**Background**

A public rail operator overhauls brakes and axle bearings in works spread over several halls. Parts travel in 600 × 400 mm steel boxes of up to 250 kg, which people now push on trolleys between conveyor stations. The operator wants a mobile robot with a two-lane roller conveyor top. It buys by open tender, under a framework that other transport bodies may use. Bids are judged on price and on spares that its own fitters can buy from catalogues.

**Goals**

- Carry 500 kg: one box in each lane, or one in either lane alone. Boxes stay aboard in an emergency stop.
- Meet stations whose rollers are 585 mm above the floor and whose two lanes are 433 mm apart, centre to centre. Fill or empty both lanes in 15 s, from either side.
- Drive at 1.0 m/s loaded and 1.4 m/s empty, and climb 3% fully loaded.
- Stop from 1.0 m/s with full load within 1.0 m on the level.
- Turn on the spot within a 1,600 mm circle.
- Run 7 hours on a charge at 48 V, and recharge in 2 hours.

**Constraints**

- At most 1,200 mm along the lanes and 1,100 mm along travel.
- At most 250 kg unladen, for the works' lifting tables.
- Old concrete floors with dips and humps of 8 mm.
- Boxes come from washers and drip water and oil.
- Safety to ISO 3691-4, for people on foot in the same aisles.
- Fitters must be able to push the robot for an hour with its main battery flat.
- 120 robots a year. Price to the buyer: at most €32,000, which leaves about €16,000 for parts and labour.
- The maker is a sheet-metal and welding shop that also assembles electrics. It has no money for moulding or casting tools, and its welded frames come out up to 3 mm wide or narrow.

The designer's answer:

**What 250 kg in either lane does**

The robot's parts add up to about 228 kg, so it weighs 728 kg full. Climbing 3% while gaining 0.28 m/s², with a rolling resistance of 0.015, takes 728 × (0.29 + 0.28 + 0.15) = 520 N.

The harder case is a handover. With a box half across, 1,226 N still rests near the end roller, 217 mm outside the middle of the castors' outer wheels. That tips the robot with 266 N m, against an estimated 370 N m from its own weight. From a lower station all 2,452 N can rest there and tip it with 532 N m, so the deck's ends need a prop. Two boxes leaving on the same side would need about 65 kg of ballast, and 293 kg breaks the mass limit. So the lanes work one after the other, which 15 s allows.

**Lanes side by side, across the travel**

Two 600 mm boxes in line need more than the 1,200 mm allowed. Side by side, a deck of 1,050 × 1,000 mm holds both, and the robot drives past a station and stops beside it. Each lane is 407 mm clear.

The rollers must be at 585 mm, but the drives need only a low base. I put a pedestal of 440 × 590 mm between base and deck. The base keeps an open slot between its shoulder and its top plate for a laser scanner at each end. The aerials stand inside the base.

**Keeping the drive wheels on a bad floor**

Two drive wheels at mid-length turn the robot about its own centre. Bolted rigidly between four castors, they would hang free over an 8 mm dip. Wheels pressed down by springs alone, at 1,040 N together or about half the empty robot's weight, would ask a friction of 520/1,040 = 0.5 on every loaded climb, on floors that get oily.

Instead each side has a rocker, with the drive wheel at its head and the rear castor under its tail. The pivot is 250 mm behind the wheel and, driving ahead, 110 mm in front of where the trailing castor touches the floor, so the wheel takes 110/360 = 31% of the pivot's load and grip grows with the payload. Astern the castor swings round and the share falls to 66/316 = 21%. A coil spring of 440 N, 165 mm from the pivot, turns the rocker as 290 N at the wheel would (440 × 165/250). Full and driving ahead, the drive wheels carry an estimated 1.8 kN together, and the climb asks 520/1,800 = 0.29.

The pivots stand 34 mm behind the rear lane's middle, so a box centred there leaves the front castors loaded. Rubber buffers limit the swing to 2.5° each way, 11 mm at the wheel.

The rockers are milled from 38.1 mm 6061 plate. A casting would need a pattern, and both bores would still be machined. At the 28 mm tail, 1,410 N × 76 mm over 4,980 mm³ gives 22 MPa; the thickness serves the two bushes and the castor screws. One C45 shaft through both chassis webs keeps the pivots in line.

**Drive torque and brakes**

Each 150 mm wheel needs 260 N × 0.075 m = 19.5 N m. A 1.6 N m servo motor on a 15:1 reducer gives 1.6 × 15 × 0.9 = 21.6 N m, and 3,000 rpm makes 1.57 m/s. The reducer's two output bearings carry the wheel.

The 1.3 N m spring-applied brakes give 2 × 1.3 × 15/0.075 = 520 N at the floor, against 213 N down a 3% ramp.

**One motor and one chain for twelve rollers**

Twelve motorised rollers a lane would mean 24 motors and their electronics, which the price will not bear. One 24 V gearmotor drives a single 06B chain that engages every roller. The rollers stand nine links apart, or 85.7 mm, so six or seven are under a box. At a rolling resistance of 0.05 a lane asks 250 × 9.81 × 0.05 × 0.0254 = 3.1 N m; the gearmotor gives 8 N m at 100 rpm, or 0.27 m/s.

The frame's welding tolerance decides how rollers are held. Each axle is screwed to the side rail, while flats at its other end slide in a slot of the centre rail. A clip on the axle locates the roller, so a frame 3 mm wide or narrow still fits.

**Holding the boxes**

Guides hold a box along travel, and a rising blade holds it at each end of the lane. The blades stand 32 mm above the rollers and drop 40 mm. A lane creeps at 0.08 m/s before the stop; against a foam pad of 500 N/mm the blow is 0.08 × √(500,000 × 250) = 0.9 kN. At full speed, after a fault, I allow 3.2 kN. Two 15.9 mm hardened rods then see 3,200 × 110/(2 × 393) = 450 MPa. The blow squeezes the 8 mm pad by 6 mm, where foam stiffens, so the pad's measured curve and the rods' yield must still confirm this. Each stop is a module bolted in from below.

**Shapes that need few tools**

At 120 a year, nearly everything structural is laser-cut and bent sheet, sawn tube or sawn bar. Chassis, pedestal and deck frame are S235 weldments; skirts and housings are DC01. The black base cover has rounded shoulders that a press brake cannot make, so it is vacuum-formed ABS in two halves, over a cheap form. That is still a moulding tool: the maker must agree to it, or the cover be folded from sheet. The 7.9 mm top plate is aluminium.

Motors, reducers, castors, wheels, roller ends, chain, sensors and actuators are catalogue parts, as the tender asks; the deck's control board must still become one.

**Water above, electrics below**

Trays under the rollers catch drips, and butyl strips close the slots along the centre rails. The four openings for the blades lie unrimmed above the stop actuators and need collars. The deck's control board sits under a lid with drip edges.

**Power, leads and a dead robot**

A 48 V, 30 Ah battery holds 1,440 Wh, or 206 W over 7 hours. At 20 A it takes 1.5 hours to fill, plus the taper. A separate 24 V, 2 Ah pack holds the brakes off at 1 A for two hours; its selector also opens both stop channels, so the robot cannot drive while it is pushed.

Leads run along the webs and up inside the pedestal to one plug at the deck. Motor leads have slack at the rockers.

**Building and servicing**

The chassis gets its shaft and front castors, then each finished bogie slides in from the side. Its spring goes in slack and is screwed down. Electrics, skirts, bumpers, end scanners and covers follow, then the top plate with its two flank scanners, and the pedestal. The deck is built apart, lowered until its two dowels enter the pedestal, and bolted from above between the rollers. For service the battery lifts into the pedestal, with 40 mm over its handles, and slides out at the front. A cover half slides off once its flank scanner, held by four screws, is unplugged and taken down, and the half's own two screws are out.

**Check against the brief**

- 500 kg, either lane alone: tipping met by calculation at a level station, with the castors trailing as after a straight approach; driving ahead, the climb asks a friction of up to 344/1,100 = 0.31, still to be measured on oily concrete; the frames' strength is to be load-tested.
- Boxes stay aboard: met; 250 kg at 1.25 m/s² pushes with 313 N, and the guides are laid out for 630 N.
- Stations: met as drawn, 585 mm and 433 mm. The lane ends have no lead-in, so docking or the station must line a box up within 3.6 mm, or 2.1 mm in a lane welded 3 mm narrow; the guide rails need shims and flared ends.
- Both lanes in 15 s: about 12 s, to be tested.
- Speed and climb: met by the motors, 1.57 m/s against 1.4 and 21.6 N m against 19.5.
- Stopping: 520/728 = 0.71 m/s², or 0.70 m of braking, which leaves 0.30 s for scanners and brakes to react; to be tested. Down a 3% ramp it is 1.2 m without rolling resistance, so scanner fields must be longer there. Empty, or with only the front lane loaded, the brakes ask a friction of about 0.5, which an oily floor may not give. Before release, the scanner fields are set to cover the longest stop measured on oily concrete, whatever the load; that stop is still to be measured.
- Turning circle: met, under 1,390 mm of 1,600.
- 7 hours: missed if always driving full, with 103 W at 24 V and 109 W at the wheels against 206 W; the buyer must state the duty, or the battery grow. 2 hours: to be tested.
- Size: met, 1,050 × 1,000 mm of 1,200 × 1,100.
- Mass: about 228 kg of 250, an estimate too close to call before weighing.
- 8 mm floor: met for a drive wheel at a single dip or hump, with 11 mm of travel. The frame stands on four points, so a front castor may hang over a dip; to be tested.
- Drips: to be tested.
- ISO 3691-4: not yet met, and to be tested. The end scanners watch both directions of travel, but not the flanks under the deck beside the pedestal. So a safety scanner hangs from a tab of the top plate on each flank, 350 mm from the robot's middle, with its window 142 to 171 mm above the floor. It sees all that stands farther out; the strip between its middle and the base is 350 − 305 = 45 mm wide, too narrow to hide a leg. Its fields are set to stop the robot for anyone within the turning circle during a turn, and for anyone under the deck at other times. The flanks are still the weakest point, and turning must be slow. No scanner field is final until the longest stop has been measured.
- Pushing with a flat battery: the brakes stay off for two hours; the effort of pushing is to be tested.
- Price: not costed; due before release, against €16,000. One motor a lane, bent sheet and the formed cover serve it; the two flank scanners add to the cost.

design.py (build123d, millimetres) builds the pieces and their assembly, and ends with product, the parts list, where each made piece names the folder of its shop programs. Its other words: bodies: what moves as one, the first standing still; joins: how the copies of a body hold; joints: a tree, each at 0 in the pose drawn; stops: copies that meet at the end of a range; couples: gears, screws, belts and cables; rolls: how it runs on the floor; springs: their two ends; cables: drawn only; order: each copy with the way it comes from, and how far; show: about six seconds of the product at work; along: threaded on before the wire is fixed; carries: the load of its use; yearly: how many are made in a year; spec: the ratings, loads, sizes and flows of such a product; drives: what moves each axis; tools: tool points with their payload. Part 1 of 4:

FILE: design.py
"""Twin-lane roller-top mobile robot for 500 kg. The lanes run along x; it travels along y, lights ahead at -y."""
import math

from build123d import *


# ---- Stock and standards
T09, T12, T15, T19, T30, T48, T64, T79 = 0.91, 1.21, 1.52, 1.9, 3.04, 4.76, 6.35, 7.94  # sheet gauges
TUBE, TUBE_WALL, TUBE_R = 38.1, 2.4, 4  # square tube of pedestal and deck
PITCH = {3: 0.5, 4: 0.7, 5: 0.8, 6: 1, 8: 1.25, 10: 1.5, 22: 1}
CLEAR = {3: 3.4, 4: 4.5, 5: 5.5, 6: 6.6, 8: 9, 10: 11}
SNUG = 0.2  # over the screw, where its hole locates a piece
CLINCH, RIVET_NUT = {3: 4.2, 4: 5.4, 5: 6.4, 6: 8.7}, 6  # holes for the nuts in sheet and in tube
BREAK = 0.5  # lead-in chamfers
PANEL_HOLE = 22.3  # IEC 60947-5-1 panel cut-out
SIDES = (1, -1)
UP, DOWN, RIGHT, LEFT, BACK, AHEAD = (0, 0, 1), (0, 0, -1), (1, 0, 0), (-1, 0, 0), (0, 1, 0), (0, -1, 0)

# ---- Base, outside
BASE_X, BASE_Y, BASE_CORNER, BASE_R = 305, 430, 60, 50  # half sizes over the skirts, cut corner and its rounds
FLOOR_Z = 27
FLOOR_TOP = FLOOR_Z + T30
SKIRT_TOP, SKIRT_EDGE, SKIRT_FLANGE, SEAM = 105, 34.5, 20, 1
FRONT_SEAM, SIDE_SEAM = 75, 98
REAR_SEAM = 120
FLANGE_X, FLANGE_Y = 218, 266  # where the skirts' foot flanges end, short of the corners
SKIRT_BOLT_X, SKIRT_BOLT_Y = BASE_X - 13, BASE_Y - 13
CORNER_BOLTS = [(150, SKIRT_BOLT_Y), (SKIRT_BOLT_X, 125), (SKIRT_BOLT_X, 252)]
END_BOLT_X = 50
GUSSET_X, GUSSET_Z, GUSSET_FOOT = (236, 283), (38, 52), 25  # the side panels' ends turn in as gussets, each on a foot with two screws
SIDE_BOLTS = [(x, s * (SIDE_SEAM + 15)) for x in (GUSSET_X[0] + 8, GUSSET_X[1] - 8) for s in SIDES]
LIGHT_X, LIGHT_Y, LIGHT_Z, LIGHT_SLANT = 180, 238, 85, 22
LENS_T, LENS_H, LENS_LAP = 3, 30, 8
BUMPER_Y, BUMPER_Z, BUMPER_H, BUMPER_T, BUMPER_BOLT_Z = 213, 25, 22, 10, 42
BUMPER_BOLT_X, BUMPER_BOLT_Y, BUMPER_LEAD_X = 190, 240, 56
M8_PLUG, M8_PLUG_L = 8, 16  # sensor sockets IEC 61076-2-104
BASE_STOP_Y, BASE_STOP_Z, STOP_COLLAR = 228, 104, 56
STOP_EAR = STOP_COLLAR / 2 + 1
START_X, RELEASE_X, ISOLATOR_X, SWITCH_Z = 68, 102, -90, 72  # start button, brake release and isolator in the rear panel
ISOLATOR, ISOLATOR_BOLTS, ISOLATOR_KNOB, ISOLATOR_POLES = (52, 46), 36, 30, 26  # body across and deep
CHARGE_W, CHARGE_H, CHARGE_Y = 80, 34, 396
COVER_Z, COVER_T, COVER_DRAFT, COVER_R = SKIRT_TOP + SEAM, 3, 3, 14
NECK_X, NECK_Y, NECK_CORNER, NECK_R, NECK_BLEND = 258, 325, 30, 30, 7
HATCH_X, HATCH_Y, HATCH_R, SCANNER_HOLE = 224, 298, 12, 72
NOTCH = STOP_EAR + 2  # the cover slides off past the stop button's collar
LAMP_Z, LAMP_D, LAMP_HOLE = 148, 20, 23  # a window for each scanner's status lamp
PLATE_X, PLATE_Y, PLATE_CORNER, PLATE_R, PLATE_Z = 300, 424, 55, 25, 237
PLATE_TOP, COVER_TOP = PLATE_Z + T79, PLATE_Z - 2 * SEAM
WELL_X, WELL_Y, WELL_R = 176, 235, 30  # battery, electrical plate and deck panel come out through this well

# ---- Chassis
POST, POST_X, POST_Y, POST_TAP = 31.75, 200, 274, 22
WEB_X = POST_X - POST / 2  # outer face
WEB_TOP, ARCH_Y, ARCH_Z, HORN_Z, REAR_POST_Z = 232, 54, 146, (170, 122), 148
WEB_WINDOW_Y, WEB_WINDOW_Z, WEB_WINDOW = 165, 168, (130, 76)
CASTER_X, CASTER_Y, CASTER_H, CASTER_D, CASTER_W, CASTER_GAP, CASTER_TRAIL = 235, 338, 100, 75, 24, 14, 22  # twin wheels
CASTER_BOLTS, CASTER_PLATE, CASTER_ROOM = (50, 60), (70, 80, 10), 70
BRIDGE_X, BRIDGE_Y, BRIDGE_END, BRIDGE_R, BRIDGE_CORNER = 282, 240, 385, 12, 16
BRIDGE_TOP = CASTER_H + T79
REAR_BRIDGE_Y, BRIDGE_LEG_X, BRIDGE_LEG_Y = 260, (128, 152), 405  # the rear bridge lies between the webs, and two legs hold the floor plate's tail
BRIDGE_WINDOW_X, BRIDGE_WINDOW_Y, BRIDGE_WINDOW = 108, 343, (70, 50)
PILLAR_X, PILLAR_Y, PILLAR_H = 160, 373, 70
SHOULDER_Z = BRIDGE_TOP + PILLAR_H + COVER_T

# ---- Wheel drives
# Each side is a bogie: a rocker shares its pivot's load between the drive wheel and the rear castor, so grip grows with the payload.
# Both drive wheels together carry 1.0 kN empty, 1.1 with the front lane loaded, 1.7 with the rear lane, and 1.8 with both.
# The brakes give 520 N: with a load aboard that asks a friction of 0.54 at most, and 1.25 m/s2; the front castors stay down to 2.0, or 1.4 with a narrow box at the rear guide.
WHEEL_D, WHEEL_W, WHEEL_X = 150, 50, 242  # WHEEL_X: inner face
AXLE_Z = WHEEL_D / 2
RIM_D, RIM_BORE, WHEEL_DISH, WHEEL_WEB, WHEEL_PILOT, WHEEL_PCD, WHEEL_BOLTS, TYRE_R = 130, 116, 30, 10, 25, 48, 6, 4
PIVOT_Y, ROCKER_W, ROCKER_H, ROCKER_BOSS, ROCKER_R, ROCKER_SWING = 250, 38.1, 90, 26, 10, 2.5  # the wheel follows the floor 11 up and down
ROCKER_MID = CASTER_X - CASTER_BOLTS[0] / 2
ROCKER_X = ROCKER_MID - ROCKER_W / 2  # inner face
TAIL_H, TAIL_END, SHOE = 28, CASTER_Y + 42, (74, 84)
TAIL_TOP = BRIDGE_TOP + TAIL_H
BUSH_D, BUSH_L, BUSH_FLANGE_D, BUSH_FLANGE, END_PLAY = 28, 15, 35, 1.5, 0.5  # flanged bush ISO 3547, PTFE-lined: 13 MPa at full load
PIVOT_BAR, PIVOT_D, PIVOT_PLAY, PIVOT_TAP, CAP_D = 31.75, 25, 0.05, 18, 38
PIVOT_SHOULDER, PIVOT_END = ROCKER_X - BUSH_FLANGE - END_PLAY / 2, ROCKER_X + ROCKER_W + BUSH_FLANGE + END_PLAY / 2
KEEPER, KEEPER_FLAT, KEEPER_BOLTS, KEEPER_OFF, KEEPER_PLAY = (25, 64), 12, 40, 27, 0.3  # a plate in a slot stops the shaft turning and sliding
BUFFER_D, BUFFER_H, BUFFER_STUD, BUFFER_BLOCK = 30, 20, 12, 15.875
LEDGE_X, LEDGE_Y = ROCKER_X + ROCKER_W + 4, 72  # past its buffer, a hanging rocker lands on a ledge of the floor plate, with the encoder still clear
SPRING_Y, SPRING_D, SPRING_WIRE, SPRING_COILS, SPRING_FREE, SPRING_L = 85, 32, 4.5, 11, 104, 80  # 18 N/mm, 440 N as fitted
WAIST_Z, SPRING_POCKET, POCKET_D = 92, 4, SPRING_D + 1
SEAT_T, SEAT_PILOT_D, SEAT_PILOT_L, SEAT_HOLE_D, SEAT_HOLE_L, SPRING_SCREW_L, LUG_END = 4, 22.5, 12, 10.5, 8, 50, 16  # the screw presses the spring down until its head meets the lug
SPRING_Z, LUG_RELIEF = WAIST_Z - SPRING_POCKET, 3 * PITCH[10]  # room for the run-out of the screw's thread
SEAT_Z = SPRING_Z + SPRING_L
LUG_TOP = SEAT_Z + SEAT_T - SEAT_HOLE_L + SPRING_SCREW_L
REDUCER_RATIO, REDUCER_D, REDUCER_FLANGE, REDUCER_BOLTS = 15, 70, 30, 70
MOTOR_W, MOTOR_L, MOTOR_PILOT, MOTOR_PCD, MOTOR_SHAFT, MOTOR_EAR = 80, 78, 70, 90, 19, 8  # 80 mm servo flange
BRAKE_L, ENCODER_L = 26, 16
MOTOR_X = ROCKER_X - REDUCER_FLANGE

# ---- Base electrics
FOOT_T, FOOT_L, SOCKET_PITCH, SOCKET_H = 3.5, 12, 15, 9
BATTERY, BATTERY_Y, MAT_T, STRAP_W, STRAP_FOOT, STRAP_PITCH = (300, 170, 150), -148, 3, 20, 22, 140
STRAP_Y = [BATTERY_Y + s * STRAP_PITCH / 2 for s in SIDES]
HANDLE_X, HANDLE, HANDLE_BAR = 115, (110, 38), 8  # the pack lifts straight into the pedestal, with 40 left over its handles, and slides out over the top plate
BATTERY_TOP = FLOOR_TOP + MAT_T + BATTERY[2]
STRAP_X = BATTERY[0] / 2 + BREAK + T19
STRAP_BOLT_X = STRAP_X + 13
CHOCK, CHOCK_X, CHOCK_PLAY = (60, 6.35, 12.7), 90, 0.65
BAY, BAY_Y, BAY_BOLTS = (304, 172), 148, (204, 150)
BAY_Z = FLOOR_TOP + PILLAR_H  # on pillars; the leads to the rear panel run under it
BAY_TOP = BAY_Z + T79
UNITS = {"Servo driver": (34, 120, 95, 1, 7), "Computer": (56, 130, 115, 2, 8), "Safety controller": (67.5, 110, 100, 3, 6), "Converter": (45, 130, 100, 1, 7)}  # size, rows and number of sockets
UNIT_X = {"Servo driver": (130, -130), "Computer": (-66,), "Safety controller": (6,), "Converter": (72,)}
ROW_Y, ROW_PITCH, ROW_BOLTS, ROW_H = 284, 110, 56, 52  # fuse, contactors, return post and aerials on the bridges
RELEASE_PACK, RELEASE_PACK_AT, SPEAKER_AT = (56, 90, 60), (235, -180), (-235, -160)  # on the floor plate, ahead of the wheels
SCANNER_Y, SCANNER_W, SCANNER_BODY, SCANNER_HEAD, SCANNER_BOLTS, LEVELLER_H = 370, 80, 52, 50, 60, 10
LEVELLERS, SCANNER_PLUG_Y = [(52, 2), (-52, 2), (0, -50)], -14
SCANNER_Z = BRIDGE_TOP + LEVELLER_H + T30
FLANK_X, FLANK_TAB, FLANK_PLUG_Z = 350, (392, 45), PLATE_Z - 30  # on each flank a scanner hangs upside down from a tab of the top plate, low enough to see someone lying down
FLANK_LEAD_Y, FLANK_LEAD_HOLE, FLANK_PORT = 70, 18, (15, 72)  # its lead goes through the cover's neck to a socket in the front of the safety controller
CAMERA_WINDOW, CAMERA_BOLTS, GANTRY_W, GANTRY_Y, GANTRY_H, GANTRY_FOOT = (80, 64), 28, 46, 40, 143, 21  # the lens, 100 up, sees 110 x 88 of floor
GANTRY_BOLT_Y, IMU_Y, IMU_BOLTS, CAMERA_PLUG_Y = GANTRY_Y + 13, 22, 34, -11

# ---- Pedestal
SHROUD_Y, SHROUD_R, SHROUD_BOLTS = 295, 13, 150
SHROUD_X = POST_X + TUBE / 2 + T12
LEG_Y, DOWEL_D, FRAME_Z = 225, 8, 479
DECK_FOOT, DECK_BOLT_Y, DECK_DOWEL_Y = (30, 46), 264, 246
DECK_BOLT_X = POST_X - (TUBE + DECK_FOOT[0]) / 2
WELD_NUT_HOLE, WELD_NUT_COLLAR, WELD_NUT_H = 12.5, 1.15, 8  # DIN 929 M10
DOWEL_TIGHT, DOWEL_FREE = DOWEL_D - 0.03, DOWEL_D + 0.4
LEG_L = FRAME_Z - PLATE_TOP - 2 * T48
SHROUD_Z, LEG_MID = (PLATE_TOP + 0.3, FRAME_Z - 3.5), (FRAME_Z + PLATE_TOP) / 2

# ---- Deck, outside
DECK_X, DECK_Y, DECK_Z, DECK_TOP = 525, 500, 478, 625
CREASE_X, TIP_Y, LANE_Y, LIP_Z, HOUSING_R = 340, 450, 420, 593, 13
END_TOP, END_LEDGE = 550, 25  # the ledge closes the nip at the end rollers to 5
DIVIDER_W, DIVIDER_H, DIVIDER_T = 25.4, 31.75, 3.175
DECK_STOP = (322, 467)
SENSOR_X, SENSOR_Z, SENSOR_BOLTS, WINDOW = (-272, 0, 272), 610, 24, (28, 11)

# ---- Deck frame
FRAME_TOP, FRAME_MID = FRAME_Z + TUBE, FRAME_Z + TUBE / 2
OUTER_X, RAIL_Y, RAIL_X, RAIL_FLANGE_X, SILL_W, SILL_BOLTS = 440, 444, 502, 400, 18, (-300, 0, 300)
SILL_Y, SILL_SLOT = DECK_Y - T15 - SILL_W / 2, 2
RIB_X, RIB_W, RIB_Z, TIE_Z, TIE_HOLE = (190, 452), 19, (488, 620), (498, 604), 5  # ribs stay the side rail over each member, and the leads are tied to them
SPINE_X, SPINE_Z, BLOCK, BLOCK_TAP, DRIVER_HOLE = 495, (505, DECK_TOP - DIVIDER_H - 1.25), 12.7, 10, 23
LEAD_HOLE = M8_PLUG + 1
BLOCK_L = DECK_TOP - DIVIDER_T - FRAME_TOP
TRAY_BOLT_Y, BELLY_BOLT_Y, END_BOLT_Y, ROW_OFF = (60, 380), (40, 400), (-360, -120, 120, 360), 9
DUCT_Y, DUCT_D, RAIL_DUCT_X, RAIL_DUCT_D = 38, 16, -158, 20
PANEL_X, PANEL_Y, PANEL_Z, HANGER_W, HANGER_Y, HANGER_BOLT_X = WELL_X - 6, 215, FRAME_Z + 2, 19, 203, 150
PANEL_TOP = PANEL_Z + T19
BOARD, BOARD_T, BOARD_BOLTS, SPACER_H = (140, 110), 1.6, (130, 100), 6
LID, LID_EDGE, LID_H = (170, 126), 6.5, 12  # a roof with drip edges over the board and its plugs
LANE_DRIVER, LANE_DRIVER_AT, DECK_PLUG_AT, DECK_PLUG_BOLTS, DECK_PLUG_HOLE = (72, 56, 22), (105, 160), (122, -150), 56, 30
FUSE_BLOCK, FUSE_BLOCK_AT = (44, 40, 22), (DECK_PLUG_AT[0], -70)
STOP_PORT_Y, POWER_PORT_Y, LINK_PORT_Y, RELAY_PORT_Y = DUCT_Y - 4, -11, 10, 0  # sockets along the board's ends
SENSOR_PORT_X, BUTTON_PORT_X, DRIVER_PORT_X = (-48, -32, -16), 4, 40  # and along its sides

# ---- Rollers and chain: ISO 606 06B
LINK, CHAIN_ROLLER, CHAIN_INNER, CHAIN_W, CHAIN_H, TEETH, JOCKEY_TEETH = 9.525, 6.35, 5.72, 13.5, 8.2, 14, 10
TOOTH_W, TOOTH_SEAT, TOOTH_OVER, TOOTH_CHAMFER = 5.3, 3.27, 1.75, (1.2, 4)  # width, seat radius, height over the pitch circle, side relief
PITCH_R = {teeth: LINK / 2 / math.sin(math.pi / teeth) for teeth in (TEETH, JOCKEY_TEETH)}
SPROCKET_R = PITCH_R[TEETH]
ROLLERS, ROLLER_PITCH, ROLLER_Z, ROLLER_D, ROLLER_WALL, ROLLER_Y = 12, 9 * LINK, 560, 50.8, 1.6, (30, 415)
ROLLER_X = [(k - (ROLLERS - 1) / 2) * ROLLER_PITCH for k in range(ROLLERS)]
SPIGOT_D, SPIGOT_L, PRESS, COLLAR_D, COLLAR_L, HUB_NECK, RACE_D, RACE_W, CONE_D = 48, 13, 0.08, 50, 4, 32, 28, 7, 21
AXLE_BAR, AXLE_Y, AXLE_TAP, AXLE_FLATS, FLAT_L, FLAT_R, CHAIN_Y, END_FLOAT = 15.875, 3, 18, 13, 11, 5, 432, 0.5
# A roller lies between the side rail and a clip on its own axle; the flats slide in the centre rail, so a lane may be welded 3 wide or narrow.
CLIP_Y, CLIP_GROOVE, CLIP_D, CLIP_T, GROOVE_W = 19, 12, 23, 1.3, 1.35  # DIN 6799
HUB_Y, CUP_Y = ROLLER_Y[1] - SPIGOT_L, ROLLER_Y[0] + SPIGOT_L
HUB_L, AXLE_L = CHAIN_Y + TOOTH_W / 2 - HUB_Y, RAIL_Y - AXLE_Y
DRIVE_Z, GEARHEAD_D, GEARHEAD_Y, GEARMOTOR_L, GEARHEAD_PILOT, GEARHEAD_PCD = 506.5, 52, 417, 160, 32, 40
SHAFT_D, KEY_W, KEY_TOP, KEYWAY, PINION_HUB, PINION_Y, SET_SCREW_Z = 12, 4, 7.5, 7.8, 28, 421, 4  # key DIN 6885
PINION_L = CHAIN_Y + TOOTH_W / 2 - PINION_Y
SADDLE_X, SADDLE_FOOT, SADDLE_Z, SADDLE_BOLT_X = 108, 32, (482, 514), 128
SADDLE_MID = sum(SADDLE_Z) / 2
RETURN_Z, IDLER_X, JOCKEY_X = 528.5, 49, 5 * ROLLER_PITCH  # the return run passes under the rollers' teeth; the idlers wrap the drive sprocket by 123 degrees
IDLER_Z, JOCKEY_Z = RETURN_Z - SPROCKET_R, RETURN_Z + PITCH_R[JOCKEY_TEETH]
LINKS, TAKE_UP = 218, (553, 583)  # a third jockey dips the top run; its slot is worth 41 of chain, over four links
GUIDE, GUIDE_X, GUIDE_SCREWS, GUIDE_TAP = (296, 19.05, 12.7), 3 * ROLLER_PITCH - 6, 4, 14
GUIDE_BOLTS = [(k - (GUIDE_SCREWS - 1) / 2) * ROLLER_PITCH for k in range(GUIDE_SCREWS)]  # one at each roller, where the teeth lift the chain
GUIDE_Z = ROLLER_Z + SPROCKET_R + CHAIN_H / 2 + 0.8 + GUIDE[2] / 2
# The chain guard from below and the guide rail from above close round each hub to 1.5. The guide rail backs the housing's lip, on standoffs from the side rail.
GUARD_Y, GUARD_HOLE, GUARD_X, GUIDE_RAIL_TOP = LANE_Y + 2, HUB_NECK + 3, (DECK_X - END_LEDGE - 2, DECK_X - 3), DECK_TOP - 4
STANDOFF_X, STANDOFF_Z, STANDOFF_D, STANDOFF_L = [-490, *ROLLER_X[1:-1], 490], 606, 7.1, RAIL_Y - GUARD_Y
HUMP_X, HUMP_H, TRAY_Y = 30, 18.5, (11, GUARD_Y + T12)
TRAY_TOP, SPINE_FACE, STRIP_W, STRIP_H = FRAME_TOP + T09, BLOCK / 2 + T30, 8, 6  # a strip closes the slot between tray and centre rail

# ---- Load stops: modules that are built on the bench and bolted in from below, without touching a roller
# From the outer load sensor on, a lane creeps at 0.08 m/s, and 250 kg meets the pad with 0.9 kN; at full speed, a fault, with 3.2 kN, which bends the rods to 450 MPa.
# The lane backs the load off before a stop drops.
BLADE_X, BLADE_Y, BLADE_W, BLADE_T, BLADE_TOP, STROKE = 4 * ROLLER_PITCH, 218, 125, 29, 617, 40  # 3 to each roller
PAD_T, PAD_H, ROD_OFF = 8, 36, 3  # the rods stand behind the blade's middle
SHELF, SHELF_Z, ARM_H, SHELF_GAP, SHELF_BOLTS, SHELF_TAP = (76.2, 166, 25.4), 465, 6, 52, (56, 148), 12
SHELF_T, ROD_X, BEARER = SHELF[2] - ARM_H, BLADE_X + ROD_OFF, (OUTER_X - POST_X - TUBE, 12.7, 22.225)
SHELF_TOP, BEARER_X = SHELF_Z + SHELF_T, (OUTER_X + POST_X) / 2
BLADE_H, NUT_Z = BLADE_TOP - STROKE - SHELF_TOP - ARM_H, 36
BLADE_GAP, BLADE_ARCH, BLADE_R, BLADE_ROOF, CBORE_D, SCREW_HOLE = 48, NUT_Z - ARM_H, 6, 3, 8, 10.5
ROD_D, ROD_Y, ROD_HOLE, ROD_SUNK, VENT, SLEEVE_D, SLEEVE_L, SLEEVE_SEAT = 15.875, 38, 16.5, 21, 5, 19.05, 44.45, 45
ROD_L, ROD_SEAT = ROD_SUNK + BLADE_H - BLADE_ROOF - 2, ROD_D - 0.03
ACTUATOR_W, ACTUATOR_H, ACTUATOR_BOLTS, ACTUATOR_TAP, LEAD, LEAD_NUT, LEAD_NUT_BOLTS, LEAD_NUT_T, BLADE_CBORE = 42, 28, 54, 11, 2, 10.2, 24, 6, 22


# ---- Sketches and features that many pieces share
def facing(point, way, across=None):
    return Plane(origin=point, x_dir=across, z_dir=way).location


def grid(dx, dy, x=0, y=0):
    return [(x + a * dx / 2, y + b * dy / 2) for a in SIDES for b in SIDES]


def ring_of(d, count, start=0):
    return [(d / 2 * math.cos(a), d / 2 * math.sin(a)) for a in (math.radians(start + 360 * k / count) for k in range(count))]


def block(xs, ys, zs, mode=Mode.ADD):
    with Locations((sum(xs) / 2, sum(ys) / 2, sum(zs) / 2)):
        Box(abs(xs[1] - xs[0]), abs(ys[1] - ys[0]), abs(zs[1] - zs[0]), mode=mode)


def round_bar(d, z0, z1, spots=((0, 0),), mode=Mode.ADD):
    with Locations(*[(x, y, (z0 + z1) / 2) for x, y in spots]):
        Cylinder(d / 2, abs(z1 - z0), mode=mode)


def drill(d, spots, way=UP, reach=10):
    """Through holes, open so far to each side of the spots."""
    with Locations(*[facing(p, way) for p in spots]):
        Cylinder(d / 2, 2 * reach, mode=Mode.SUBTRACT)


def sink(d, spots, way, deep):
    """Blind holes, from the spots along way."""
    with Locations(*[facing(p, way) for p in spots]):
        Cylinder(d / 2, deep, align=(Align.CENTER, Align.CENTER, Align.MIN), mode=Mode.SUBTRACT)


def pilot_depth(m, deep):
    return deep + 3 * PITCH[m]


def tap(m, spots, way, deep):
    sink(m, spots, way, deep)
    sink(round(m - PITCH[m], 1), spots, way, pilot_depth(m, deep))


def outline(points, radii=0):
    """A polygon with rounded corners: one radius for all, or one for each."""
    radii = radii if isinstance(radii, (list, tuple)) else [radii] * len(points)
    area = sum(a[0] * b[1] - b[0] * a[1] for a, b in zip(points, [*points[1:], points[0]]))
    with BuildSketch() as s:
        Polygon(*(points if area > 0 else points[::-1]), align=None)
        for p, r in zip(points, radii):
            if r:
                fillet(min(s.vertices(), key=lambda v: math.dist((v.X, v.Y), p)), r)
    return s.sketch


def both_ways(half):
    """A half outline and its mirror image about x = 0."""
    return [*half, *[(-x, y) for x, y in half[::-1]]]


def turns_of(points):
    """The heading toward each point of a line, and the turn there."""
    ways = [math.atan2(b[1] - a[1], b[0] - a[0]) for a, b in zip(points, points[1:])]
    return [ways[0], *ways], [0, *[math.remainder(b - a, math.tau) for a, b in zip(ways, ways[1:])], 0]


def left_of(points, t):
    return [(x - t * math.sin(w + a / 2) / math.cos(a / 2), y + t * math.cos(w + a / 2) / math.cos(a / 2)) for (x, y), w, a in zip(points, *turns_of(points))]


def folded(points, t, r):
    """Section of a bent sheet with inside radius r. One face runs through the points; the sheet lies to its left."""
    turns = turns_of(points)[1]
    near, far = [r + t * (a > 0) if a else 0 for a in turns], [r + t * (a < 0) if a else 0 for a in turns]
    return outline([*points, *left_of(points, t)[::-1]], near + far[::-1])


def plan(x, y, corner, r, inset=0):
    """The base's plan: a rectangle with cut and rounded corners."""
    x, y, corner = x - inset, y - inset, corner - inset * (2 - math.sqrt(2))
    return outline(both_ways([(x - corner, -y), (x, corner - y), (x, y - corner), (x - corner, y)]), r - inset)


def corner_line(x0, y0, inset=0):
    """Round the front right corner, from x0 on the front to y0 on the side."""
    x, y, corner = BASE_X - inset, BASE_Y - inset, BASE_CORNER - inset * (2 - math.sqrt(2))
    return [(x0, -y), (x - corner, -y), (x, corner - y), (x, -y0)]


def spin(profile, mode=Mode.ADD):
    """Revolves a list of (diameter, z)."""
    revolve(Plane.XZ * outline([(d / 2, z) for d, z in profile]), Axis.Z, mode=mode)


def tooth_gap(angle, teeth=TEETH):
    """One gap of a sprocket about that angle, midway between the limits of ISO 606: its points (tip, foot, root, foot, tip), and the centres of its two flanks."""
    polar = lambda r, a: Vector(r * math.cos(a), r * math.sin(a))
    seat, half = polar(PITCH_R[teeth], angle), math.radians(130 - 90 / teeth) / 2
    flank, tip = CHAIN_ROLLER * (0.12 * (teeth + 2) + 0.008 * (teeth ** 2 + 180)) / 2, PITCH_R[teeth] + TOOTH_OVER
    feet, centres = [[seat - polar(r, angle - s * half) for s in (-1, 1)] for r in (TOOTH_SEAT, TOOTH_SEAT + flank)]
    tips = [polar(tip, math.atan2(c.Y, c.X) - s * math.acos((c.length ** 2 + tip ** 2 - flank ** 2) / (2 * c.length * tip))) for c, s in zip(centres, (-1, 1))]
    return [tips[0], feet[0], seat - polar(TOOTH_SEAT, angle), feet[1], tips[1]], centres


def sprocket(teeth=TEETH):
    """The toothed disc, about z = 0, with both sides of its teeth relieved."""
    gaps, tip = [tooth_gap(math.pi / 2 + k * math.tau / teeth, teeth) for k in range(teeth)], PITCH_R[teeth] + TOOTH_OVER
    side = [(0, TOOTH_W / 2), (2 * (tip - TOOTH_CHAMFER[1]), TOOTH_W / 2), (2 * (tip + TOOTH_CHAMFER[1] / 2), TOOTH_W / 2 - 1.5 * TOOTH_CHAMFER[0])]
    with BuildPart() as p:
        with BuildSketch():
            with BuildLine():
                for ((a, b, c, d, e), centres), (following, _) in zip(gaps, gaps[1:] + gaps[:1]):
                    flank = (a - centres[0]).length
                    RadiusArc(a, b, -flank)
                    ThreePointArc(b, c, d)
                    RadiusArc(d, e, -flank)
                    RadiusArc(e, following[0], -tip)
            make_face()
        extrude(amount=TOOTH_W, both=True)
        spin([*side, *[(d, -z) for d, z in side[::-1]]], Mode.INTERSECT)
    return p.part


# ---- Chassis weldment
CASTERS = grid(2 * CASTER_X, 2 * CASTER_Y)
POSTS = grid(2 * POST_X, 2 * POST_Y)
SKIRT_BOLTS = [*[p for x, y in CORNER_BOLTS for p in grid(2 * x, 2 * y)], *grid(2 * END_BOLT_X, 2 * SKIRT_BOLT_Y)]
GUSSET_BOLTS = [(s * x, y) for s in SIDES for x, y in SIDE_BOLTS]
KEEPER_SPOTS = [(PIVOT_Y - KEEPER_OFF, AXLE_Z + s * KEEPER_BOLTS / 2) for s in SIDES]
BAY_SPOTS = grid(*BAY_BOLTS, y=BAY_Y)
STRAP_BOLTS = [(s * STRAP_BOLT_X, y) for s in SIDES for y in STRAP_Y]
GANTRY_BOLTS = [(s * CAMERA_BOLTS / 2, GANTRY_BOLT_Y) for s in SIDES]
CHARGE_BOLTS = [(s * (CHARGE_W + FOOT_L) / 2, CHARGE_Y) for s in SIDES]
PACK_BOLTS = [(0, s * (RELEASE_PACK[1] + FOOT_L) / 2) for s in SIDES]
FLOOR_BOLTS = [*[(RELEASE_PACK_AT[0], RELEASE_PACK_AT[1] + y) for _, y in PACK_BOLTS], *[(SPEAKER_AT[0] + s * ROW_BOLTS / 2, SPEAKER_AT[1]) for s in SIDES]]
ROW_SPOTS = [(k * ROW_PITCH + s * ROW_BOLTS / 2, ROW_Y) for k in (-1, 0, 1) for s in SIDES]
UNIT_BOLTS = [(x, s * (UNITS[name][1] + FOOT_L) / 2) for name, xs in UNIT_X.items() for x in xs for s in SIDES]


def make_floor_plate():
    wheel, motor, inner = WHEEL_D / 2 + 2, ARCH_Y - 2, MOTOR_X - MOTOR_L - BRAKE_L - 4
    bay = [(BASE_X, wheel), (LEDGE_X, wheel), (LEDGE_X, LEDGE_Y), (WEB_X + 0.1, LEDGE_Y), (WEB_X + 0.1, motor), (inner, motor)]
    corner = [(CASTER_X - CASTER_ROOM, CASTER_Y - CASTER_ROOM), (BASE_X, CASTER_Y - CASTER_ROOM), (BASE_X, BASE_Y), (CASTER_X - CASTER_ROOM, BASE_Y)]
    with BuildPart() as p:
        with BuildSketch():
            add(plan(BASE_X, BASE_Y, BASE_CORNER, BASE_R, 2))
            for s in SIDES:  # open to the side, where the bogies slide in
                add(outline([(s * x, y) for x, y in [*bay, *[(x, -y) for x, y in bay[::-1]]]], 2), mode=Mode.SUBTRACT)
                for end in SIDES:
                    add(outline([(s * x, end * y) for x, y in corner], [40, 0, 0, 0]), mode=Mode.SUBTRACT)
            RectangleRounded(*CAMERA_WINDOW, 8, mode=Mode.SUBTRACT)
        extrude(amount=T30)
        drill(4, SKIRT_BOLTS)
        drill(5, BAY_SPOTS)
        drill(CLINCH[4], GANTRY_BOLTS + CHARGE_BOLTS + FLOOR_BOLTS)
        drill(CLINCH[5], STRAP_BOLTS + GUSSET_BOLTS)
    return p.part


def bridge_holes():
    for s in SIDES:
        extrude(Pos(s * BRIDGE_WINDOW_X, BRIDGE_WINDOW_Y, CASTER_H) * outline(both_ways([(BRIDGE_WINDOW[0] / 2, v * BRIDGE_WINDOW[1] / 2) for v in (-1, 1)]), 12), T79, mode=Mode.SUBTRACT)
    drill(5, [*[(s * PILLAR_X, PILLAR_Y, CASTER_H) for s in SIDES], *[(x, SCANNER_Y + y, CASTER_H) for x, y in LEVELLERS]])
    drill(4, [(x, y, CASTER_H) for x, y in ROW_SPOTS])


def make_caster_bridge():
    with BuildPart() as p:
        extrude(Plane.YZ * folded([(BRIDGE_END, BRIDGE_TOP), (BRIDGE_Y, BRIDGE_TOP), (BRIDGE_Y, FLOOR_TOP)], T79, BRIDGE_R), BRIDGE_X, both=True)
        bridge_holes()
        chamfer(p.edges().filter_by(Axis.Z).group_by(Axis.Y)[-1], BRIDGE_CORNER)
        drill(CLEAR[8], [(x, y, CASTER_H) for s in SIDES for x, y in grid(*CASTER_BOLTS, s * CASTER_X, CASTER_Y)])
    return p.part


def make_rear_bridge():
    with BuildPart() as p:
        block((T64 - WEB_X, WEB_X - T64), (REAR_BRIDGE_Y, BRIDGE_END), (BRIDGE_TOP - T64, BRIDGE_TOP))
        leg = folded([(BRIDGE_LEG_Y, FLOOR_TOP), (BRIDGE_LEG_Y, BRIDGE_TOP), (BRIDGE_END, BRIDGE_TOP)], T64, 1.5 * T64)
        for s in SIDES:
            extrude(Plane.YZ.offset(s * BRIDGE_LEG_X[0]) * leg, s * (BRIDGE_LEG_X[1] - BRIDGE_LEG_X[0]))
        bridge_holes()
    return p.part


def buffer_z(top, y):
    """The face of a buffer at y that the rocker's top meets at the end of its swing."""
    swing = math.radians(ROCKER_SWING)
    return AXLE_Z + (top - AXLE_Z) / math.cos(swing) + (abs(y - PIVOT_Y) + BUFFER_D / 2) * math.tan(swing)


WHEEL_BUFFER_Z, TAIL_BUFFER_Z = buffer_z(AXLE_Z + ROCKER_H / 2, 0) + BUFFER_H, buffer_z(TAIL_TOP, CASTER_Y) + BUFFER_H  # their seats


def make_web():
    end, horn, heel, under, tail = POST_Y + POST / 2 + 2, BRIDGE_END - 5, PIVOT_Y + 22, CASTER_H - 4, TAIL_BUFFER_Z + BUFFER_BLOCK
    rear = [(ARCH_Y, ARCH_Z), (ARCH_Y, FLOOR_TOP), (heel, FLOOR_TOP), (end, under), (horn, under), (horn, HORN_Z[1]), (CASTER_Y + POST / 2 + 6, tail), (end, tail), (end, WEB_TOP)]
    front = [(-end, WEB_TOP), (-end, HORN_Z[0]), (-horn, HORN_Z[1]), (-horn, BRIDGE_TOP), (-BRIDGE_Y, BRIDGE_TOP), (-BRIDGE_Y, FLOOR_TOP), (-ARCH_Y, FLOOR_TOP), (-ARCH_Y, ARCH_Z)]
    with BuildPart() as p:
        extrude(outline(rear + front, [20, 0, 0, 12, 4, 6, 6, 12, 6] + [6, 20, 6, 0, 4, 0, 0, 20]), T64)
        with BuildSketch():
            with Locations(*[(s * WEB_WINDOW_Y, WEB_WINDOW_Z) for s in SIDES]):
                RectangleRounded(*WEB_WINDOW, 25)
        extrude(amount=T64, mode=Mode.SUBTRACT)
        drill(PIVOT_BAR + 0.25, [(PIVOT_Y, AXLE_Z)])
        drill(6, KEEPER_SPOTS)
    return p.part


def make_post():
    with BuildPart() as p:
        block((-POST / 2, POST / 2), (-POST / 2, POST / 2), (BRIDGE_TOP - PLATE_Z, 0))
        tap(10, [(0, 0, 0)], DOWN, POST_TAP)
    return p.part


def make_rear_post():  # it ends above the rocker
    with BuildPart() as p:
        block((-POST / 2, POST / 2), (-POST / 2, POST / 2), (REAR_POST_Z - PLATE_Z, 0))
        tap(10, [(0, 0, 0)], DOWN, POST_TAP)
    return p.part


def make_buffer_block():
    with BuildPart() as p:
        block((-POST / 2, POST / 2), (-POST / 2, POST / 2), (0, BUFFER_BLOCK))
        drill(8, [(0, 0)], reach=BUFFER_BLOCK)
    return p.part


def make_spring_lug():
    with BuildPart() as p:
        block((WEB_X - ROCKER_MID, LUG_END), (-POST / 2, POST / 2), (-BUFFER_BLOCK, 0))
        drill(10, [(0, 0)], reach=BUFFER_BLOCK)
        sink(CLEAR[10], [(0, 0, 0)], DOWN, LUG_RELIEF)
    return p.part


# ---- Bogies
ROCKER_HEAD = ROCKER_H / 2 + 2
ROCKER_KNEE = [(PIVOT_Y + 16, -ROCKER_BOSS), (CASTER_Y - 54, BRIDGE_TOP - AXLE_Z)]  # it rises outside the castor's swing
ROCKER_BACK = [(PIVOT_Y - 10, TAIL_TOP - AXLE_Z), (SPRING_Y + 55, WAIST_Z - AXLE_Z)]


def rocker_outline():
    h, w, under, top = ROCKER_H / 2, ROCKER_HEAD, BRIDGE_TOP - AXLE_Z, TAIL_TOP - AXLE_Z
    points = [(-w, -h), (w, -h), (2 * w, -ROCKER_BOSS), *ROCKER_KNEE, (TAIL_END, under), (TAIL_END, top), *ROCKER_BACK, (w, WAIST_Z - AXLE_Z), (w, h), (-w, h)]
    return outline(points, [ROCKER_R, ROCKER_R, 40, 20, 12, 3, 3, 40, 40, 12, ROCKER_R, ROCKER_R])


ROCKER_BORES = [(REDUCER_D, 0), (BUSH_D, PIVOT_Y)]
TAIL_BOLTS = [(CASTER_Y + s * CASTER_BOLTS[1] / 2, TAIL_TOP - AXLE_Z, ROCKER_W / 2) for s in SIDES]


def make_rocker():
    with BuildPart() as p:
        extrude(rocker_outline(), ROCKER_W)
        for d, x in ROCKER_BORES:
            drill(d, [(x, 0)], reach=ROCKER_W)
        chamfer([e for e in p.edges().filter_by(GeomType.CIRCLE) if e.is_closed], BREAK)
        drill(CLEAR[8], grid(REDUCER_BOLTS, REDUCER_BOLTS), reach=ROCKER_W)
        sink(CLEAR[8], TAIL_BOLTS, AHEAD, TAIL_H)
        sink(POCKET_D, [(SPRING_Y, WAIST_Z - AXLE_Z, ROCKER_W / 2)], AHEAD, SPRING_POCKET)
    return p.part


def make_caster_shoe():  # backs the whole of the castor's plate, which stands out beside the rocker's tail
    with BuildPart() as p:
        with BuildSketch():
            RectangleRounded(*SHOE, 8)
        extrude(amount=T79)
        drill(CLEAR[8], grid(*CASTER_BOLTS))
    return p.part


def make_rocker_spring():
    with BuildPart() as p:
        round_bar(SPRING_D, 0, SPRING_L)
        drill(SPRING_D - 2 * SPRING_WIRE, [(0, 0)], reach=SPRING_L)
    return p.part


SEAT_OUT = [(SEAT_PILOT_D - 2, -SEAT_PILOT_L), (SEAT_PILOT_D, 1 - SEAT_PILOT_L), (SEAT_PILOT_D, 0), (SPRING_D, 0), (SPRING_D, SEAT_T)]


def make_spring_seat():
    with BuildPart() as p:
        spin([(0, -SEAT_PILOT_L), *SEAT_OUT, (0, SEAT_T)])
        sink(SEAT_HOLE_D, [(0, 0, SEAT_T)], DOWN, SEAT_HOLE_L)
    return p.part


PIVOT_JOURNAL = [(PIVOT_D - PIVOT_PLAY - 2, PIVOT_END), (PIVOT_D - PIVOT_PLAY, PIVOT_END - 1), (PIVOT_D - PIVOT_PLAY, PIVOT_SHOULDER), (PIVOT_BAR, PIVOT_SHOULDER)]
KEEPER_SLOT = (WEB_X - 2 * T64 - KEEPER_PLAY / 2, WEB_X - T64 + KEEPER_PLAY / 2)


def make_pivot_shaft():  # one shaft through both webs keeps the two pivots in line
    with BuildPart() as p:
        spin([(0, PIVOT_END), *PIVOT_JOURNAL, *[(d, -z) for d, z in PIVOT_JOURNAL[::-1]], (0, -PIVOT_END)])
        for s in SIDES:
            tap(10, [(0, 0, s * PIVOT_END)], (0, 0, -s), PIVOT_TAP)
        block((KEEPER_FLAT, PIVOT_BAR), (-PIVOT_BAR, PIVOT_BAR), KEEPER_SLOT, Mode.SUBTRACT)
    return p.part


def make_pivot_keeper():
    with BuildPart() as p:
        with BuildSketch():
            with Locations((KEEPER_FLAT + KEEPER_PLAY + KEEPER[0] / 2, 0)):
                RectangleRounded(*KEEPER, 4)
        extrude(amount=T64)
        drill(CLEAR[6], [(KEEPER_OFF, s * KEEPER_BOLTS / 2) for s in SIDES])
    return p.part


def make_pivot_cap():
    with BuildPart() as p:
        round_bar(CAP_D, 0, T48)
        drill(CLEAR[10], [(0, 0)])
    return p.part


# ---- Brackets in the base
def make_battery_strap():  # its screws take a driver 250 long, through the well
    with BuildPart() as p:
        line = both_ways([(STRAP_X + STRAP_FOOT, T19), (STRAP_X, T19), (STRAP_X, MAT_T + BATTERY[2] + T19)])
        extrude(Plane.XZ * folded(line, T19, T19), STRAP_W / 2, both=True)
        drill(CLEAR[5], [(s * STRAP_BOLT_X, 0) for s in SIDES])
    return p.part


def make_battery_chock():
    with BuildPart() as p:
        Box(*CHOCK)
    return p.part


def make_battery_mat():
    with BuildPart() as p:
        with BuildSketch():
            RectangleRounded(BATTERY[0] - 4, BATTERY[1] - 4, 8)
        extrude(amount=MAT_T)
    return p.part


def make_electrical_plate():
    with BuildPart() as p:
        with BuildSketch():
            RectangleRounded(*BAY, 8)
        extrude(amount=T79)
        drill(CLEAR[5], grid(*BAY_BOLTS))
        drill(4, UNIT_BOLTS)
    return p.part


def make_camera_bracket():
    with BuildPart() as p:
        line = [(GANTRY_Y + GANTRY_FOOT, T30), (GANTRY_Y, T30), (GANTRY_Y, GANTRY_H), (-GANTRY_W / 2, GANTRY_H)]
        extrude(Plane.YZ * folded(line, T30, T30), GANTRY_W / 2, both=True)
        drill(CLEAR[4], GANTRY_BOLTS)
        drill(CLEAR[3], [(s * CAMERA_BOLTS / 2, 0, GANTRY_H) for s in SIDES])
        drill(3, [(s * IMU_BOLTS / 2, IMU_Y, GANTRY_H) for s in SIDES])
        drill(14, [(0, CAMERA_PLUG_Y, GANTRY_H)])
    return p.part


def make_scanner_plate():
    with BuildPart() as p:
        extrude(outline(both_ways([(14, -60), (63, -32), (63, 14), (42, 42)]), 8), T30)
        drill(CLEAR[5], LEVELLERS)
        drill(CLEAR[4], grid(SCANNER_BOLTS, SCANNER_BOLTS))
    return p.part


# ---- Skirts, lights, cover and top plate
def end_flange(x0, x1):
    section = folded([(-BASE_Y, SKIRT_EDGE + 1), (-BASE_Y, FLOOR_TOP), (SKIRT_FLANGE - BASE_Y, FLOOR_TOP)], T15, T15)
    extrude(Plane.YZ.offset(x0) * section, x1 - x0)


def side_flange(y0, y1):
    section = folded([(BASE_X - SKIRT_FLANGE, FLOOR_TOP), (BASE_X, FLOOR_TOP), (BASE_X, SKIRT_EDGE + 1)], T15, T15)
    extrude(Plane.XZ.offset(-y1) * section, y1 - y0)


def corner_skirt(front, right):
    x0, y0 = (FRONT_SEAM if front else REAR_SEAM) + SEAM / 2, SIDE_SEAM + SEAM / 2
    with BuildPart() as p:
        extrude(Plane.XY.offset(SKIRT_EDGE) * folded(corner_line(x0, y0), T15, BASE_R - T15), SKIRT_TOP - SKIRT_EDGE)
        end_flange(x0, FLANGE_X)
        side_flange(-FLANGE_Y, -y0)
        drill(CLEAR[4], [(x, -y, FLOOR_TOP) for x, y in CORNER_BOLTS])
        drill(CLINCH[3], [(BUMPER_BOLT_X, -BASE_Y, BUMPER_BOLT_Z)], BACK, 3)
        drill(CLINCH[3], [(BASE_X, -BUMPER_BOLT_Y, BUMPER_BOLT_Z)], RIGHT, 3)
        if front:  # the light's window, with slanted ends
            block((LIGHT_X + LIGHT_SLANT, BASE_X), (-BASE_Y, -LIGHT_Y - LIGHT_SLANT), (LIGHT_Z, SKIRT_TOP), Mode.SUBTRACT)
            extrude(Plane.XZ.offset(BASE_Y) * outline([(LIGHT_X, SKIRT_TOP), (LIGHT_X + LIGHT_SLANT, LIGHT_Z), (LIGHT_X + LIGHT_SLANT, SKIRT_TOP)]), -T15, mode=Mode.SUBTRACT)
            extrude(Plane.YZ.offset(BASE_X) * outline([(-LIGHT_Y, SKIRT_TOP), (-LIGHT_Y - LIGHT_SLANT, LIGHT_Z), (-LIGHT_Y - LIGHT_SLANT, SKIRT_TOP)]), -T15, mode=Mode.SUBTRACT)
        else:  # an ear for the stop button
            with BuildSketch(Plane.YZ.offset(BASE_X)):
                with Locations((-BASE_STOP_Y, BASE_STOP_Z)):
                    RectangleRounded(2 * STOP_EAR, 2 * STOP_EAR, 8)
            extrude(amount=-T15)
            drill(PANEL_HOLE, [(BASE_X, -BASE_STOP_Y, BASE_STOP_Z)], RIGHT)
            mirror(about=Plane.XZ, mode=Mode.REPLACE)
        if not right:
            mirror(about=Plane.YZ, mode=Mode.REPLACE)
    return p.part


def make_front_right_skirt():
    return corner_skirt(True, True)


def make_front_left_skirt():
    return corner_skirt(True, False)


def make_rear_right_skirt():
    return corner_skirt(False, True)


def make_rear_left_skirt():
    return corner_skirt(False, False)


def end_skirt(half):
    block((-half, half), (-BASE_Y, T15 - BASE_Y), (SKIRT_EDGE, SKIRT_TOP))
    end_flange(-half, half)
    drill(CLEAR[4], [(s * END_BOLT_X, -SKIRT_BOLT_Y, FLOOR_TOP) for s in SIDES])
    drill(LEAD_HOLE, [(BUMPER_LEAD_X, -BASE_Y, BUMPER_BOLT_Z)], BACK, 3)


def make_front_panel():
    with BuildPart() as p:
        end_skirt(FRONT_SEAM - SEAM / 2)
    return p.part


def make_rear_panel():
    with BuildPart() as p:
        end_skirt(REAR_SEAM - SEAM / 2)
        with BuildSketch(Plane.XZ.offset(BASE_Y)):
            with Locations((0, SWITCH_Z)):
                RectangleRounded(CHARGE_W + 2, CHARGE_H + 2, 2)
            with Locations((-START_X, SWITCH_Z), (-RELEASE_X, SWITCH_Z)):
                Circle(PANEL_HOLE / 2)
            with Locations((-ISOLATOR_X, SWITCH_Z)):
                Circle(ISOLATOR_KNOB / 2 + BREAK)
            with Locations(*grid(ISOLATOR_BOLTS, ISOLATOR_BOLTS, -ISOLATOR_X, SWITCH_Z)):
                Circle(CLEAR[4] / 2)
        extrude(amount=-T15, mode=Mode.SUBTRACT)
    return p.part


def make_side_panel():  # it guards the drive wheel, and lifts out once the cover is off
    half, toe, heel = SIDE_SEAM - SEAM / 2, GUSSET_X[0], GUSSET_X[1] + 6
    gusset_foot = [(half - T30, GUSSET_Z[0] + 1), (half - T30, FLOOR_TOP), (half + GUSSET_FOOT, FLOOR_TOP)]
    with BuildPart() as p:
        extrude(Plane.XY.offset(SKIRT_EDGE) * folded([(toe, -half), (BASE_X, -half), (BASE_X, half), (toe, half)], T30, T30), SKIRT_TOP - SKIRT_EDGE)
        extrude(Plane.XZ * outline([(toe, GUSSET_Z[1]), (heel, SKIRT_TOP), (toe, SKIRT_TOP)]), half, both=True, mode=Mode.SUBTRACT)
        block((toe, heel), (-half, half), (SKIRT_EDGE, GUSSET_Z[0]), Mode.SUBTRACT)
        for line in (gusset_foot, [(-y, z) for y, z in gusset_foot[::-1]]):
            extrude(Plane.YZ.offset(toe) * folded(line, T30, T30), GUSSET_X[1] - toe)
        drill(CLEAR[5], [(x, y, FLOOR_TOP) for x, y in SIDE_BOLTS])
    return p.part


def make_light_lens():
    with BuildPart() as p:
        extrude(folded(corner_line(LIGHT_X - LENS_LAP, LIGHT_Y - LENS_LAP, T15), LENS_T, BASE_R - T15 - LENS_T), LENS_H / 2, both=True)
    return p.part


def cover_body(inset):
    """The black cover's outside, or with inset its inside: a band, a shoulder, and the neck behind the scanning slot."""
    shoulder, top, lean = SHOULDER_Z - COVER_Z - inset, COVER_TOP - COVER_Z - inset, math.tan(math.radians(COVER_DRAFT))
    with BuildPart() as p:
        loft([Pos(0, 0, z) * plan(BASE_X, BASE_Y, BASE_CORNER, BASE_R, SEAM + inset + z * lean) for z in (0, shoulder)], ruled=True)
        fillet(p.edges().group_by(Axis.Z)[-1], COVER_R - inset)
        loft([Pos(0, 0, z) * plan(NECK_X, NECK_Y, NECK_CORNER, NECK_R, inset + (z - SHOULDER_Z + COVER_Z) * lean) for z in (shoulder, top)], ruled=True)
        fillet(p.edges().group_by(Axis.Z)[-1], NECK_BLEND - inset)
        fillet([e for e in p.edges().filter_by_position(Axis.Z, shoulder - 0.01, shoulder + 0.01) if abs(e.center().X) < NECK_X + 1 and abs(e.center().Y) < NECK_Y + 1], NECK_BLEND + inset)
    return p.part

PILLARS = grid(2 * PILLAR_X, 2 * PILLAR_Y)


def cover_half(right):  # the halves slide off sideways under the top plate, once the flank scanners are off
    with BuildPart() as p:
        add(cover_body(0))
        add(cover_body(COVER_T), mode=Mode.SUBTRACT)
        with BuildSketch():
            RectangleRounded(2 * HATCH_X, 2 * HATCH_Y, HATCH_R)
            with Locations(*[(0, s * SCANNER_Y) for s in SIDES]):
                Circle(SCANNER_HOLE / 2)
            with Locations(*PILLARS):
                Circle(CLEAR[6] / 2)
        extrude(amount=PLATE_Z, mode=Mode.SUBTRACT)
        block((-BASE_X, BASE_X), (BASE_STOP_Y - NOTCH, BASE_STOP_Y + NOTCH), (0, BASE_STOP_Z + NOTCH - COVER_Z), Mode.SUBTRACT)
        drill(LAMP_HOLE, [(0, s * BASE_Y, LAMP_Z - COVER_Z) for s in SIDES], BACK)
        drill(FLANK_LEAD_HOLE, [(NECK_X, FLANK_LEAD_Y, FLANK_PLUG_Z - COVER_Z)], RIGHT)
        split(bisect_by=Plane.YZ.offset(SEAM / 2))
        if not right:
            mirror(about=Plane.YZ, mode=Mode.REPLACE)
    return p.part


def make_right_cover():
    return cover_half(True)


def make_left_cover():
    return cover_half(False)


DOWELS = [(s * POST_X, 0) for s in SIDES]
FLANK_BOLTS = [p for s in SIDES for p in grid(SCANNER_BOLTS, SCANNER_BOLTS, s * FLANK_X)]
DECK_BOLTS, DECK_DOWELS = grid(2 * DECK_BOLT_X, 2 * DECK_BOLT_Y), [(s * DECK_BOLT_X, s * DECK_DOWEL_Y) for s in SIDES]


def well():
    return outline(both_ways([(WELL_X, -WELL_Y), (WELL_X, WELL_Y)]), WELL_R)


def make_top_plate():
    with BuildPart() as p:
        extrude(plan(PLATE_X, PLATE_Y, PLATE_CORNER, PLATE_R), T79)
        extrude(outline(both_ways([(FLANK_TAB[0], -FLANK_TAB[1]), (FLANK_TAB[0], FLANK_TAB[1])]), 12), T79)  # tabs for the flank scanners
        drill(CLEAR[4], FLANK_BOLTS)
        extrude(well(), T79, mode=Mode.SUBTRACT)
        drill(CLEAR[10], POSTS)
        drill(DOWEL_TIGHT, DOWELS)
    return p.part


# ---- Pedestal
def square_tube():
    with BuildSketch() as s:
        RectangleRounded(TUBE, TUBE, TUBE_R)
        RectangleRounded(TUBE - 2 * TUBE_WALL, TUBE - 2 * TUBE_WALL, TUBE_R - TUBE_WALL, mode=Mode.SUBTRACT)
    return s.sketch


def make_pedestal_ring():
    with BuildPart() as p:
        with BuildSketch():
            RectangleRounded(2 * (SHROUD_X - T12 - BREAK), 2 * (SHROUD_Y - T12 - 3 * BREAK), SHROUD_R)
        extrude(amount=T48)
        extrude(well(), T48, mode=Mode.SUBTRACT)
        drill(CLEAR[10], POSTS)
        drill(WELD_NUT_HOLE, DECK_BOLTS)
        drill(DOWEL_FREE, DOWELS + DECK_DOWELS)
    return p.part


def make_pedestal_leg():
    with BuildPart() as p:
        extrude(square_tube(), LEG_L / 2, both=True)
        drill(RIVET_NUT, [(TUBE / 2, 0, s * SHROUD_BOLTS / 2) for s in SIDES], RIGHT)
    return p.part


def make_shroud():
    with BuildPart() as p:
        extrude(Plane.XY.offset(SHROUD_Z[0] - LEG_MID) * folded(both_ways([(SHROUD_X, SEAM / 2), (SHROUD_X, SHROUD_Y)]), T12, SHROUD_R), SHROUD_Z[1] - SHROUD_Z[0])
        drill(CLEAR[4], [(x, LEG_Y, z) for x, z in grid(2 * SHROUD_X, SHROUD_BOLTS)], RIGHT)
    return p.part


# ---- Deck weldment
INNER_NUTS = [(0, s * y, z) for s in SIDES for y, z in ((TRAY_BOLT_Y[1], TUBE / 2), (BELLY_BOLT_Y[1], -TUBE / 2))]
OUTER_NUTS = [*[(0, s * y, TUBE / 2) for s in SIDES for y in TRAY_BOLT_Y], *[(-ROW_OFF, s * y, -TUBE / 2) for s in SIDES for y in BELLY_BOLT_Y], *[(ROW_OFF, y, -TUBE / 2) for y in END_BOLT_Y]]


def make_inner_member():
    with BuildPart() as p:
        extrude(Plane.XZ * square_tube(), RAIL_Y, both=True)
        drill(DUCT_D, [(0, s * DUCT_Y) for s in SIDES], RIGHT, TUBE)
        drill(RIVET_NUT, INNER_NUTS)
    return p.part


def make_outer_member():
    with BuildPart() as p:
        extrude(Plane.XZ * square_tube(), RAIL_Y, both=True)
        drill(RIVET_NUT, OUTER_NUTS)
    return p.part


def make_deck_foot():  # its screw goes in from above, between two rollers
    with BuildPart() as p:
        with BuildSketch():
            with Locations((0, (DECK_BOLT_Y + DECK_DOWEL_Y) / 2 + 1)):
                RectangleRounded(*DECK_FOOT, 2)
        extrude(amount=T79)
        drill(CLEAR[10], [(0, DECK_BOLT_Y)])
        drill(DOWEL_TIGHT, [(0, DECK_DOWEL_Y)])
    return p.part


def make_divider_post():
    with BuildPart() as p:
        block((-BLOCK / 2, BLOCK / 2), (-BLOCK / 2, BLOCK / 2), (-BLOCK_L, 0))
        tap(3, [(0, 0, 0)], DOWN, BLOCK_TAP)
    return p.part


MEMBER_X = [POST_X, -POST_X, OUTER_X, -OUTER_X]
GUIDE_SPOTS = [(s * GUIDE_X + x, GUIDE_Z) for s in SIDES for x in GUIDE_BOLTS]
STANDOFF_SPOTS = [(x, STANDOFF_Z) for x in STANDOFF_X]


def make_centre_rail():  # its slots hold the axles by their flats
    with BuildPart() as p:
        with BuildSketch():
            with Locations((0, sum(SPINE_Z) / 2)):
                RectangleRounded(2 * SPINE_X, SPINE_Z[1] - SPINE_Z[0], 4)
            with Locations(*[(x, FRAME_MID) for x in MEMBER_X]):
                Rectangle(TUBE + 0.4, TUBE, mode=Mode.SUBTRACT)
            with Locations(*[(x, SPINE_Z[1]) for x in ROLLER_X]):
                RectangleRounded(AXLE_FLATS + 0.4, 2 * (SPINE_Z[1] - ROLLER_Z) + AXLE_BAR, 2, mode=Mode.SUBTRACT)
        extrude(amount=T30)
    return p.part


def make_side_rail():
    edge, flange, top = DECK_Z + 3 * T30, DECK_Y - T15 - 1.5, DECK_TOP - T15 - SEAM
    with BuildPart() as p:
        extrude(Plane.XZ.offset(-RAIL_Y) * outline(both_ways([(RAIL_X, edge), (RAIL_X, top)]), 4), -T30)
        extrude(Plane.YZ * folded([(RAIL_Y, edge + 1), (RAIL_Y, DECK_Z), (flange, DECK_Z)], T30, T30), RAIL_FLANGE_X, both=True)
        for s in SIDES:  # the flange follows the housing's taper
            corner = [(s * (CREASE_X - 5), flange), (s * RAIL_FLANGE_X, flange - 19), (s * RAIL_FLANGE_X, flange)]
            extrude(Plane.XY.offset(DECK_Z) * outline(corner), T30, mode=Mode.SUBTRACT)
        with BuildSketch(Plane.XY.offset(DECK_Z)):  # slots, so that the housing is set with its lip at the guide rail
            with Locations(*[(x, SILL_Y) for x in SILL_BOLTS]):
                SlotCenterToCenter(SILL_SLOT, CLEAR[5], rotation=90)
        extrude(amount=T30, mode=Mode.SUBTRACT)
        with BuildSketch(Plane.XZ.offset(-RAIL_Y)):
            for d, spots in ((8 + SNUG, [*[(x, ROLLER_Z) for x in ROLLER_X], *[(s * x, z) for x, z in ((IDLER_X, IDLER_Z), (JOCKEY_X, JOCKEY_Z)) for s in SIDES]]),
                             (CLEAR[6], [(s * SADDLE_BOLT_X, SADDLE_MID) for s in SIDES]), (5 + SNUG, GUIDE_SPOTS), (CLEAR[5], STANDOFF_SPOTS), (RAIL_DUCT_D, [(RAIL_DUCT_X, DRIVE_Z)]),
                             (CLEAR[3], [(x + s * SENSOR_BOLTS / 2, SENSOR_Z) for x in SENSOR_X for s in SIDES]), (LEAD_HOLE, [(x, SENSOR_Z) for x in SENSOR_X])):
                with Locations(*spots):
                    Circle(d / 2)
            with Locations((0, sum(TAKE_UP) / 2)):
                SlotCenterToCenter(TAKE_UP[1] - TAKE_UP[0], CLEAR[8], rotation=90)
        extrude(amount=-T30, mode=Mode.SUBTRACT)
    return p.part


def make_rail_rib():  # the outer ones also stop the housing's wall from being pushed in
    with BuildPart() as p:
        extrude(outline([(0, RIB_Z[0]), (RIB_W, RIB_Z[0]), (RIB_W, RIB_Z[1]), (0, RIB_Z[1])], [0, 2, 8, 0]), T48)
        drill(TIE_HOLE, [(RIB_W / 2, z) for z in TIE_Z])
    return p.part


BEARER_BOLTS = [(ROD_X - BEARER_X + s * SHELF_BOLTS[0] / 2, 0, 0) for s in SIDES]


def make_stop_bearer():
    with BuildPart() as p:
        Box(*BEARER, align=(Align.CENTER, Align.CENTER, Align.MIN))
        tap(6, BEARER_BOLTS, UP, SHELF_TAP)
    return p.part


LANE_DRIVER_BOLTS = [(a * LANE_DRIVER_AT[0] + b * (LANE_DRIVER[0] + FOOT_L) / 2, a * LANE_DRIVER_AT[1]) for a in SIDES for b in SIDES]
PLUG_BOLTS = [(x + s * DECK_PLUG_BOLTS / 2, y) for x, y in (DECK_PLUG_AT, FUSE_BLOCK_AT) for s in SIDES]
HANGER_BOLTS = grid(2 * HANGER_BOLT_X, 2 * HANGER_Y)


def make_panel_hanger():
    with BuildPart() as p:
        with BuildSketch():
            Rectangle(2 * POST_X - TUBE, HANGER_W)
        extrude(amount=T48)
        drill(4, [(s * HANGER_BOLT_X, 0) for s in SIDES])
    return p.part


def make_deck_panel():  # it is lowered into the pedestal with board and drivers on it
    with BuildPart() as p:
        with BuildSketch():
            RectangleRounded(2 * PANEL_X, 2 * PANEL_Y, 8)
        extrude(amount=T19)
        drill(CLEAR[4], HANGER_BOLTS)
        drill(DECK_PLUG_HOLE, [DECK_PLUG_AT])
        drill(CLINCH[4], LANE_DRIVER_BOLTS + PLUG_BOLTS)
        drill(CLINCH[3], grid(*BOARD_BOLTS))
    return p.part


def make_deck_board():
    with BuildPart() as p:
        with BuildSketch():
            Rectangle(*BOARD)
        extrude(amount=BOARD_T)
        drill(3.2, grid(*BOARD_BOLTS))
    return p.part
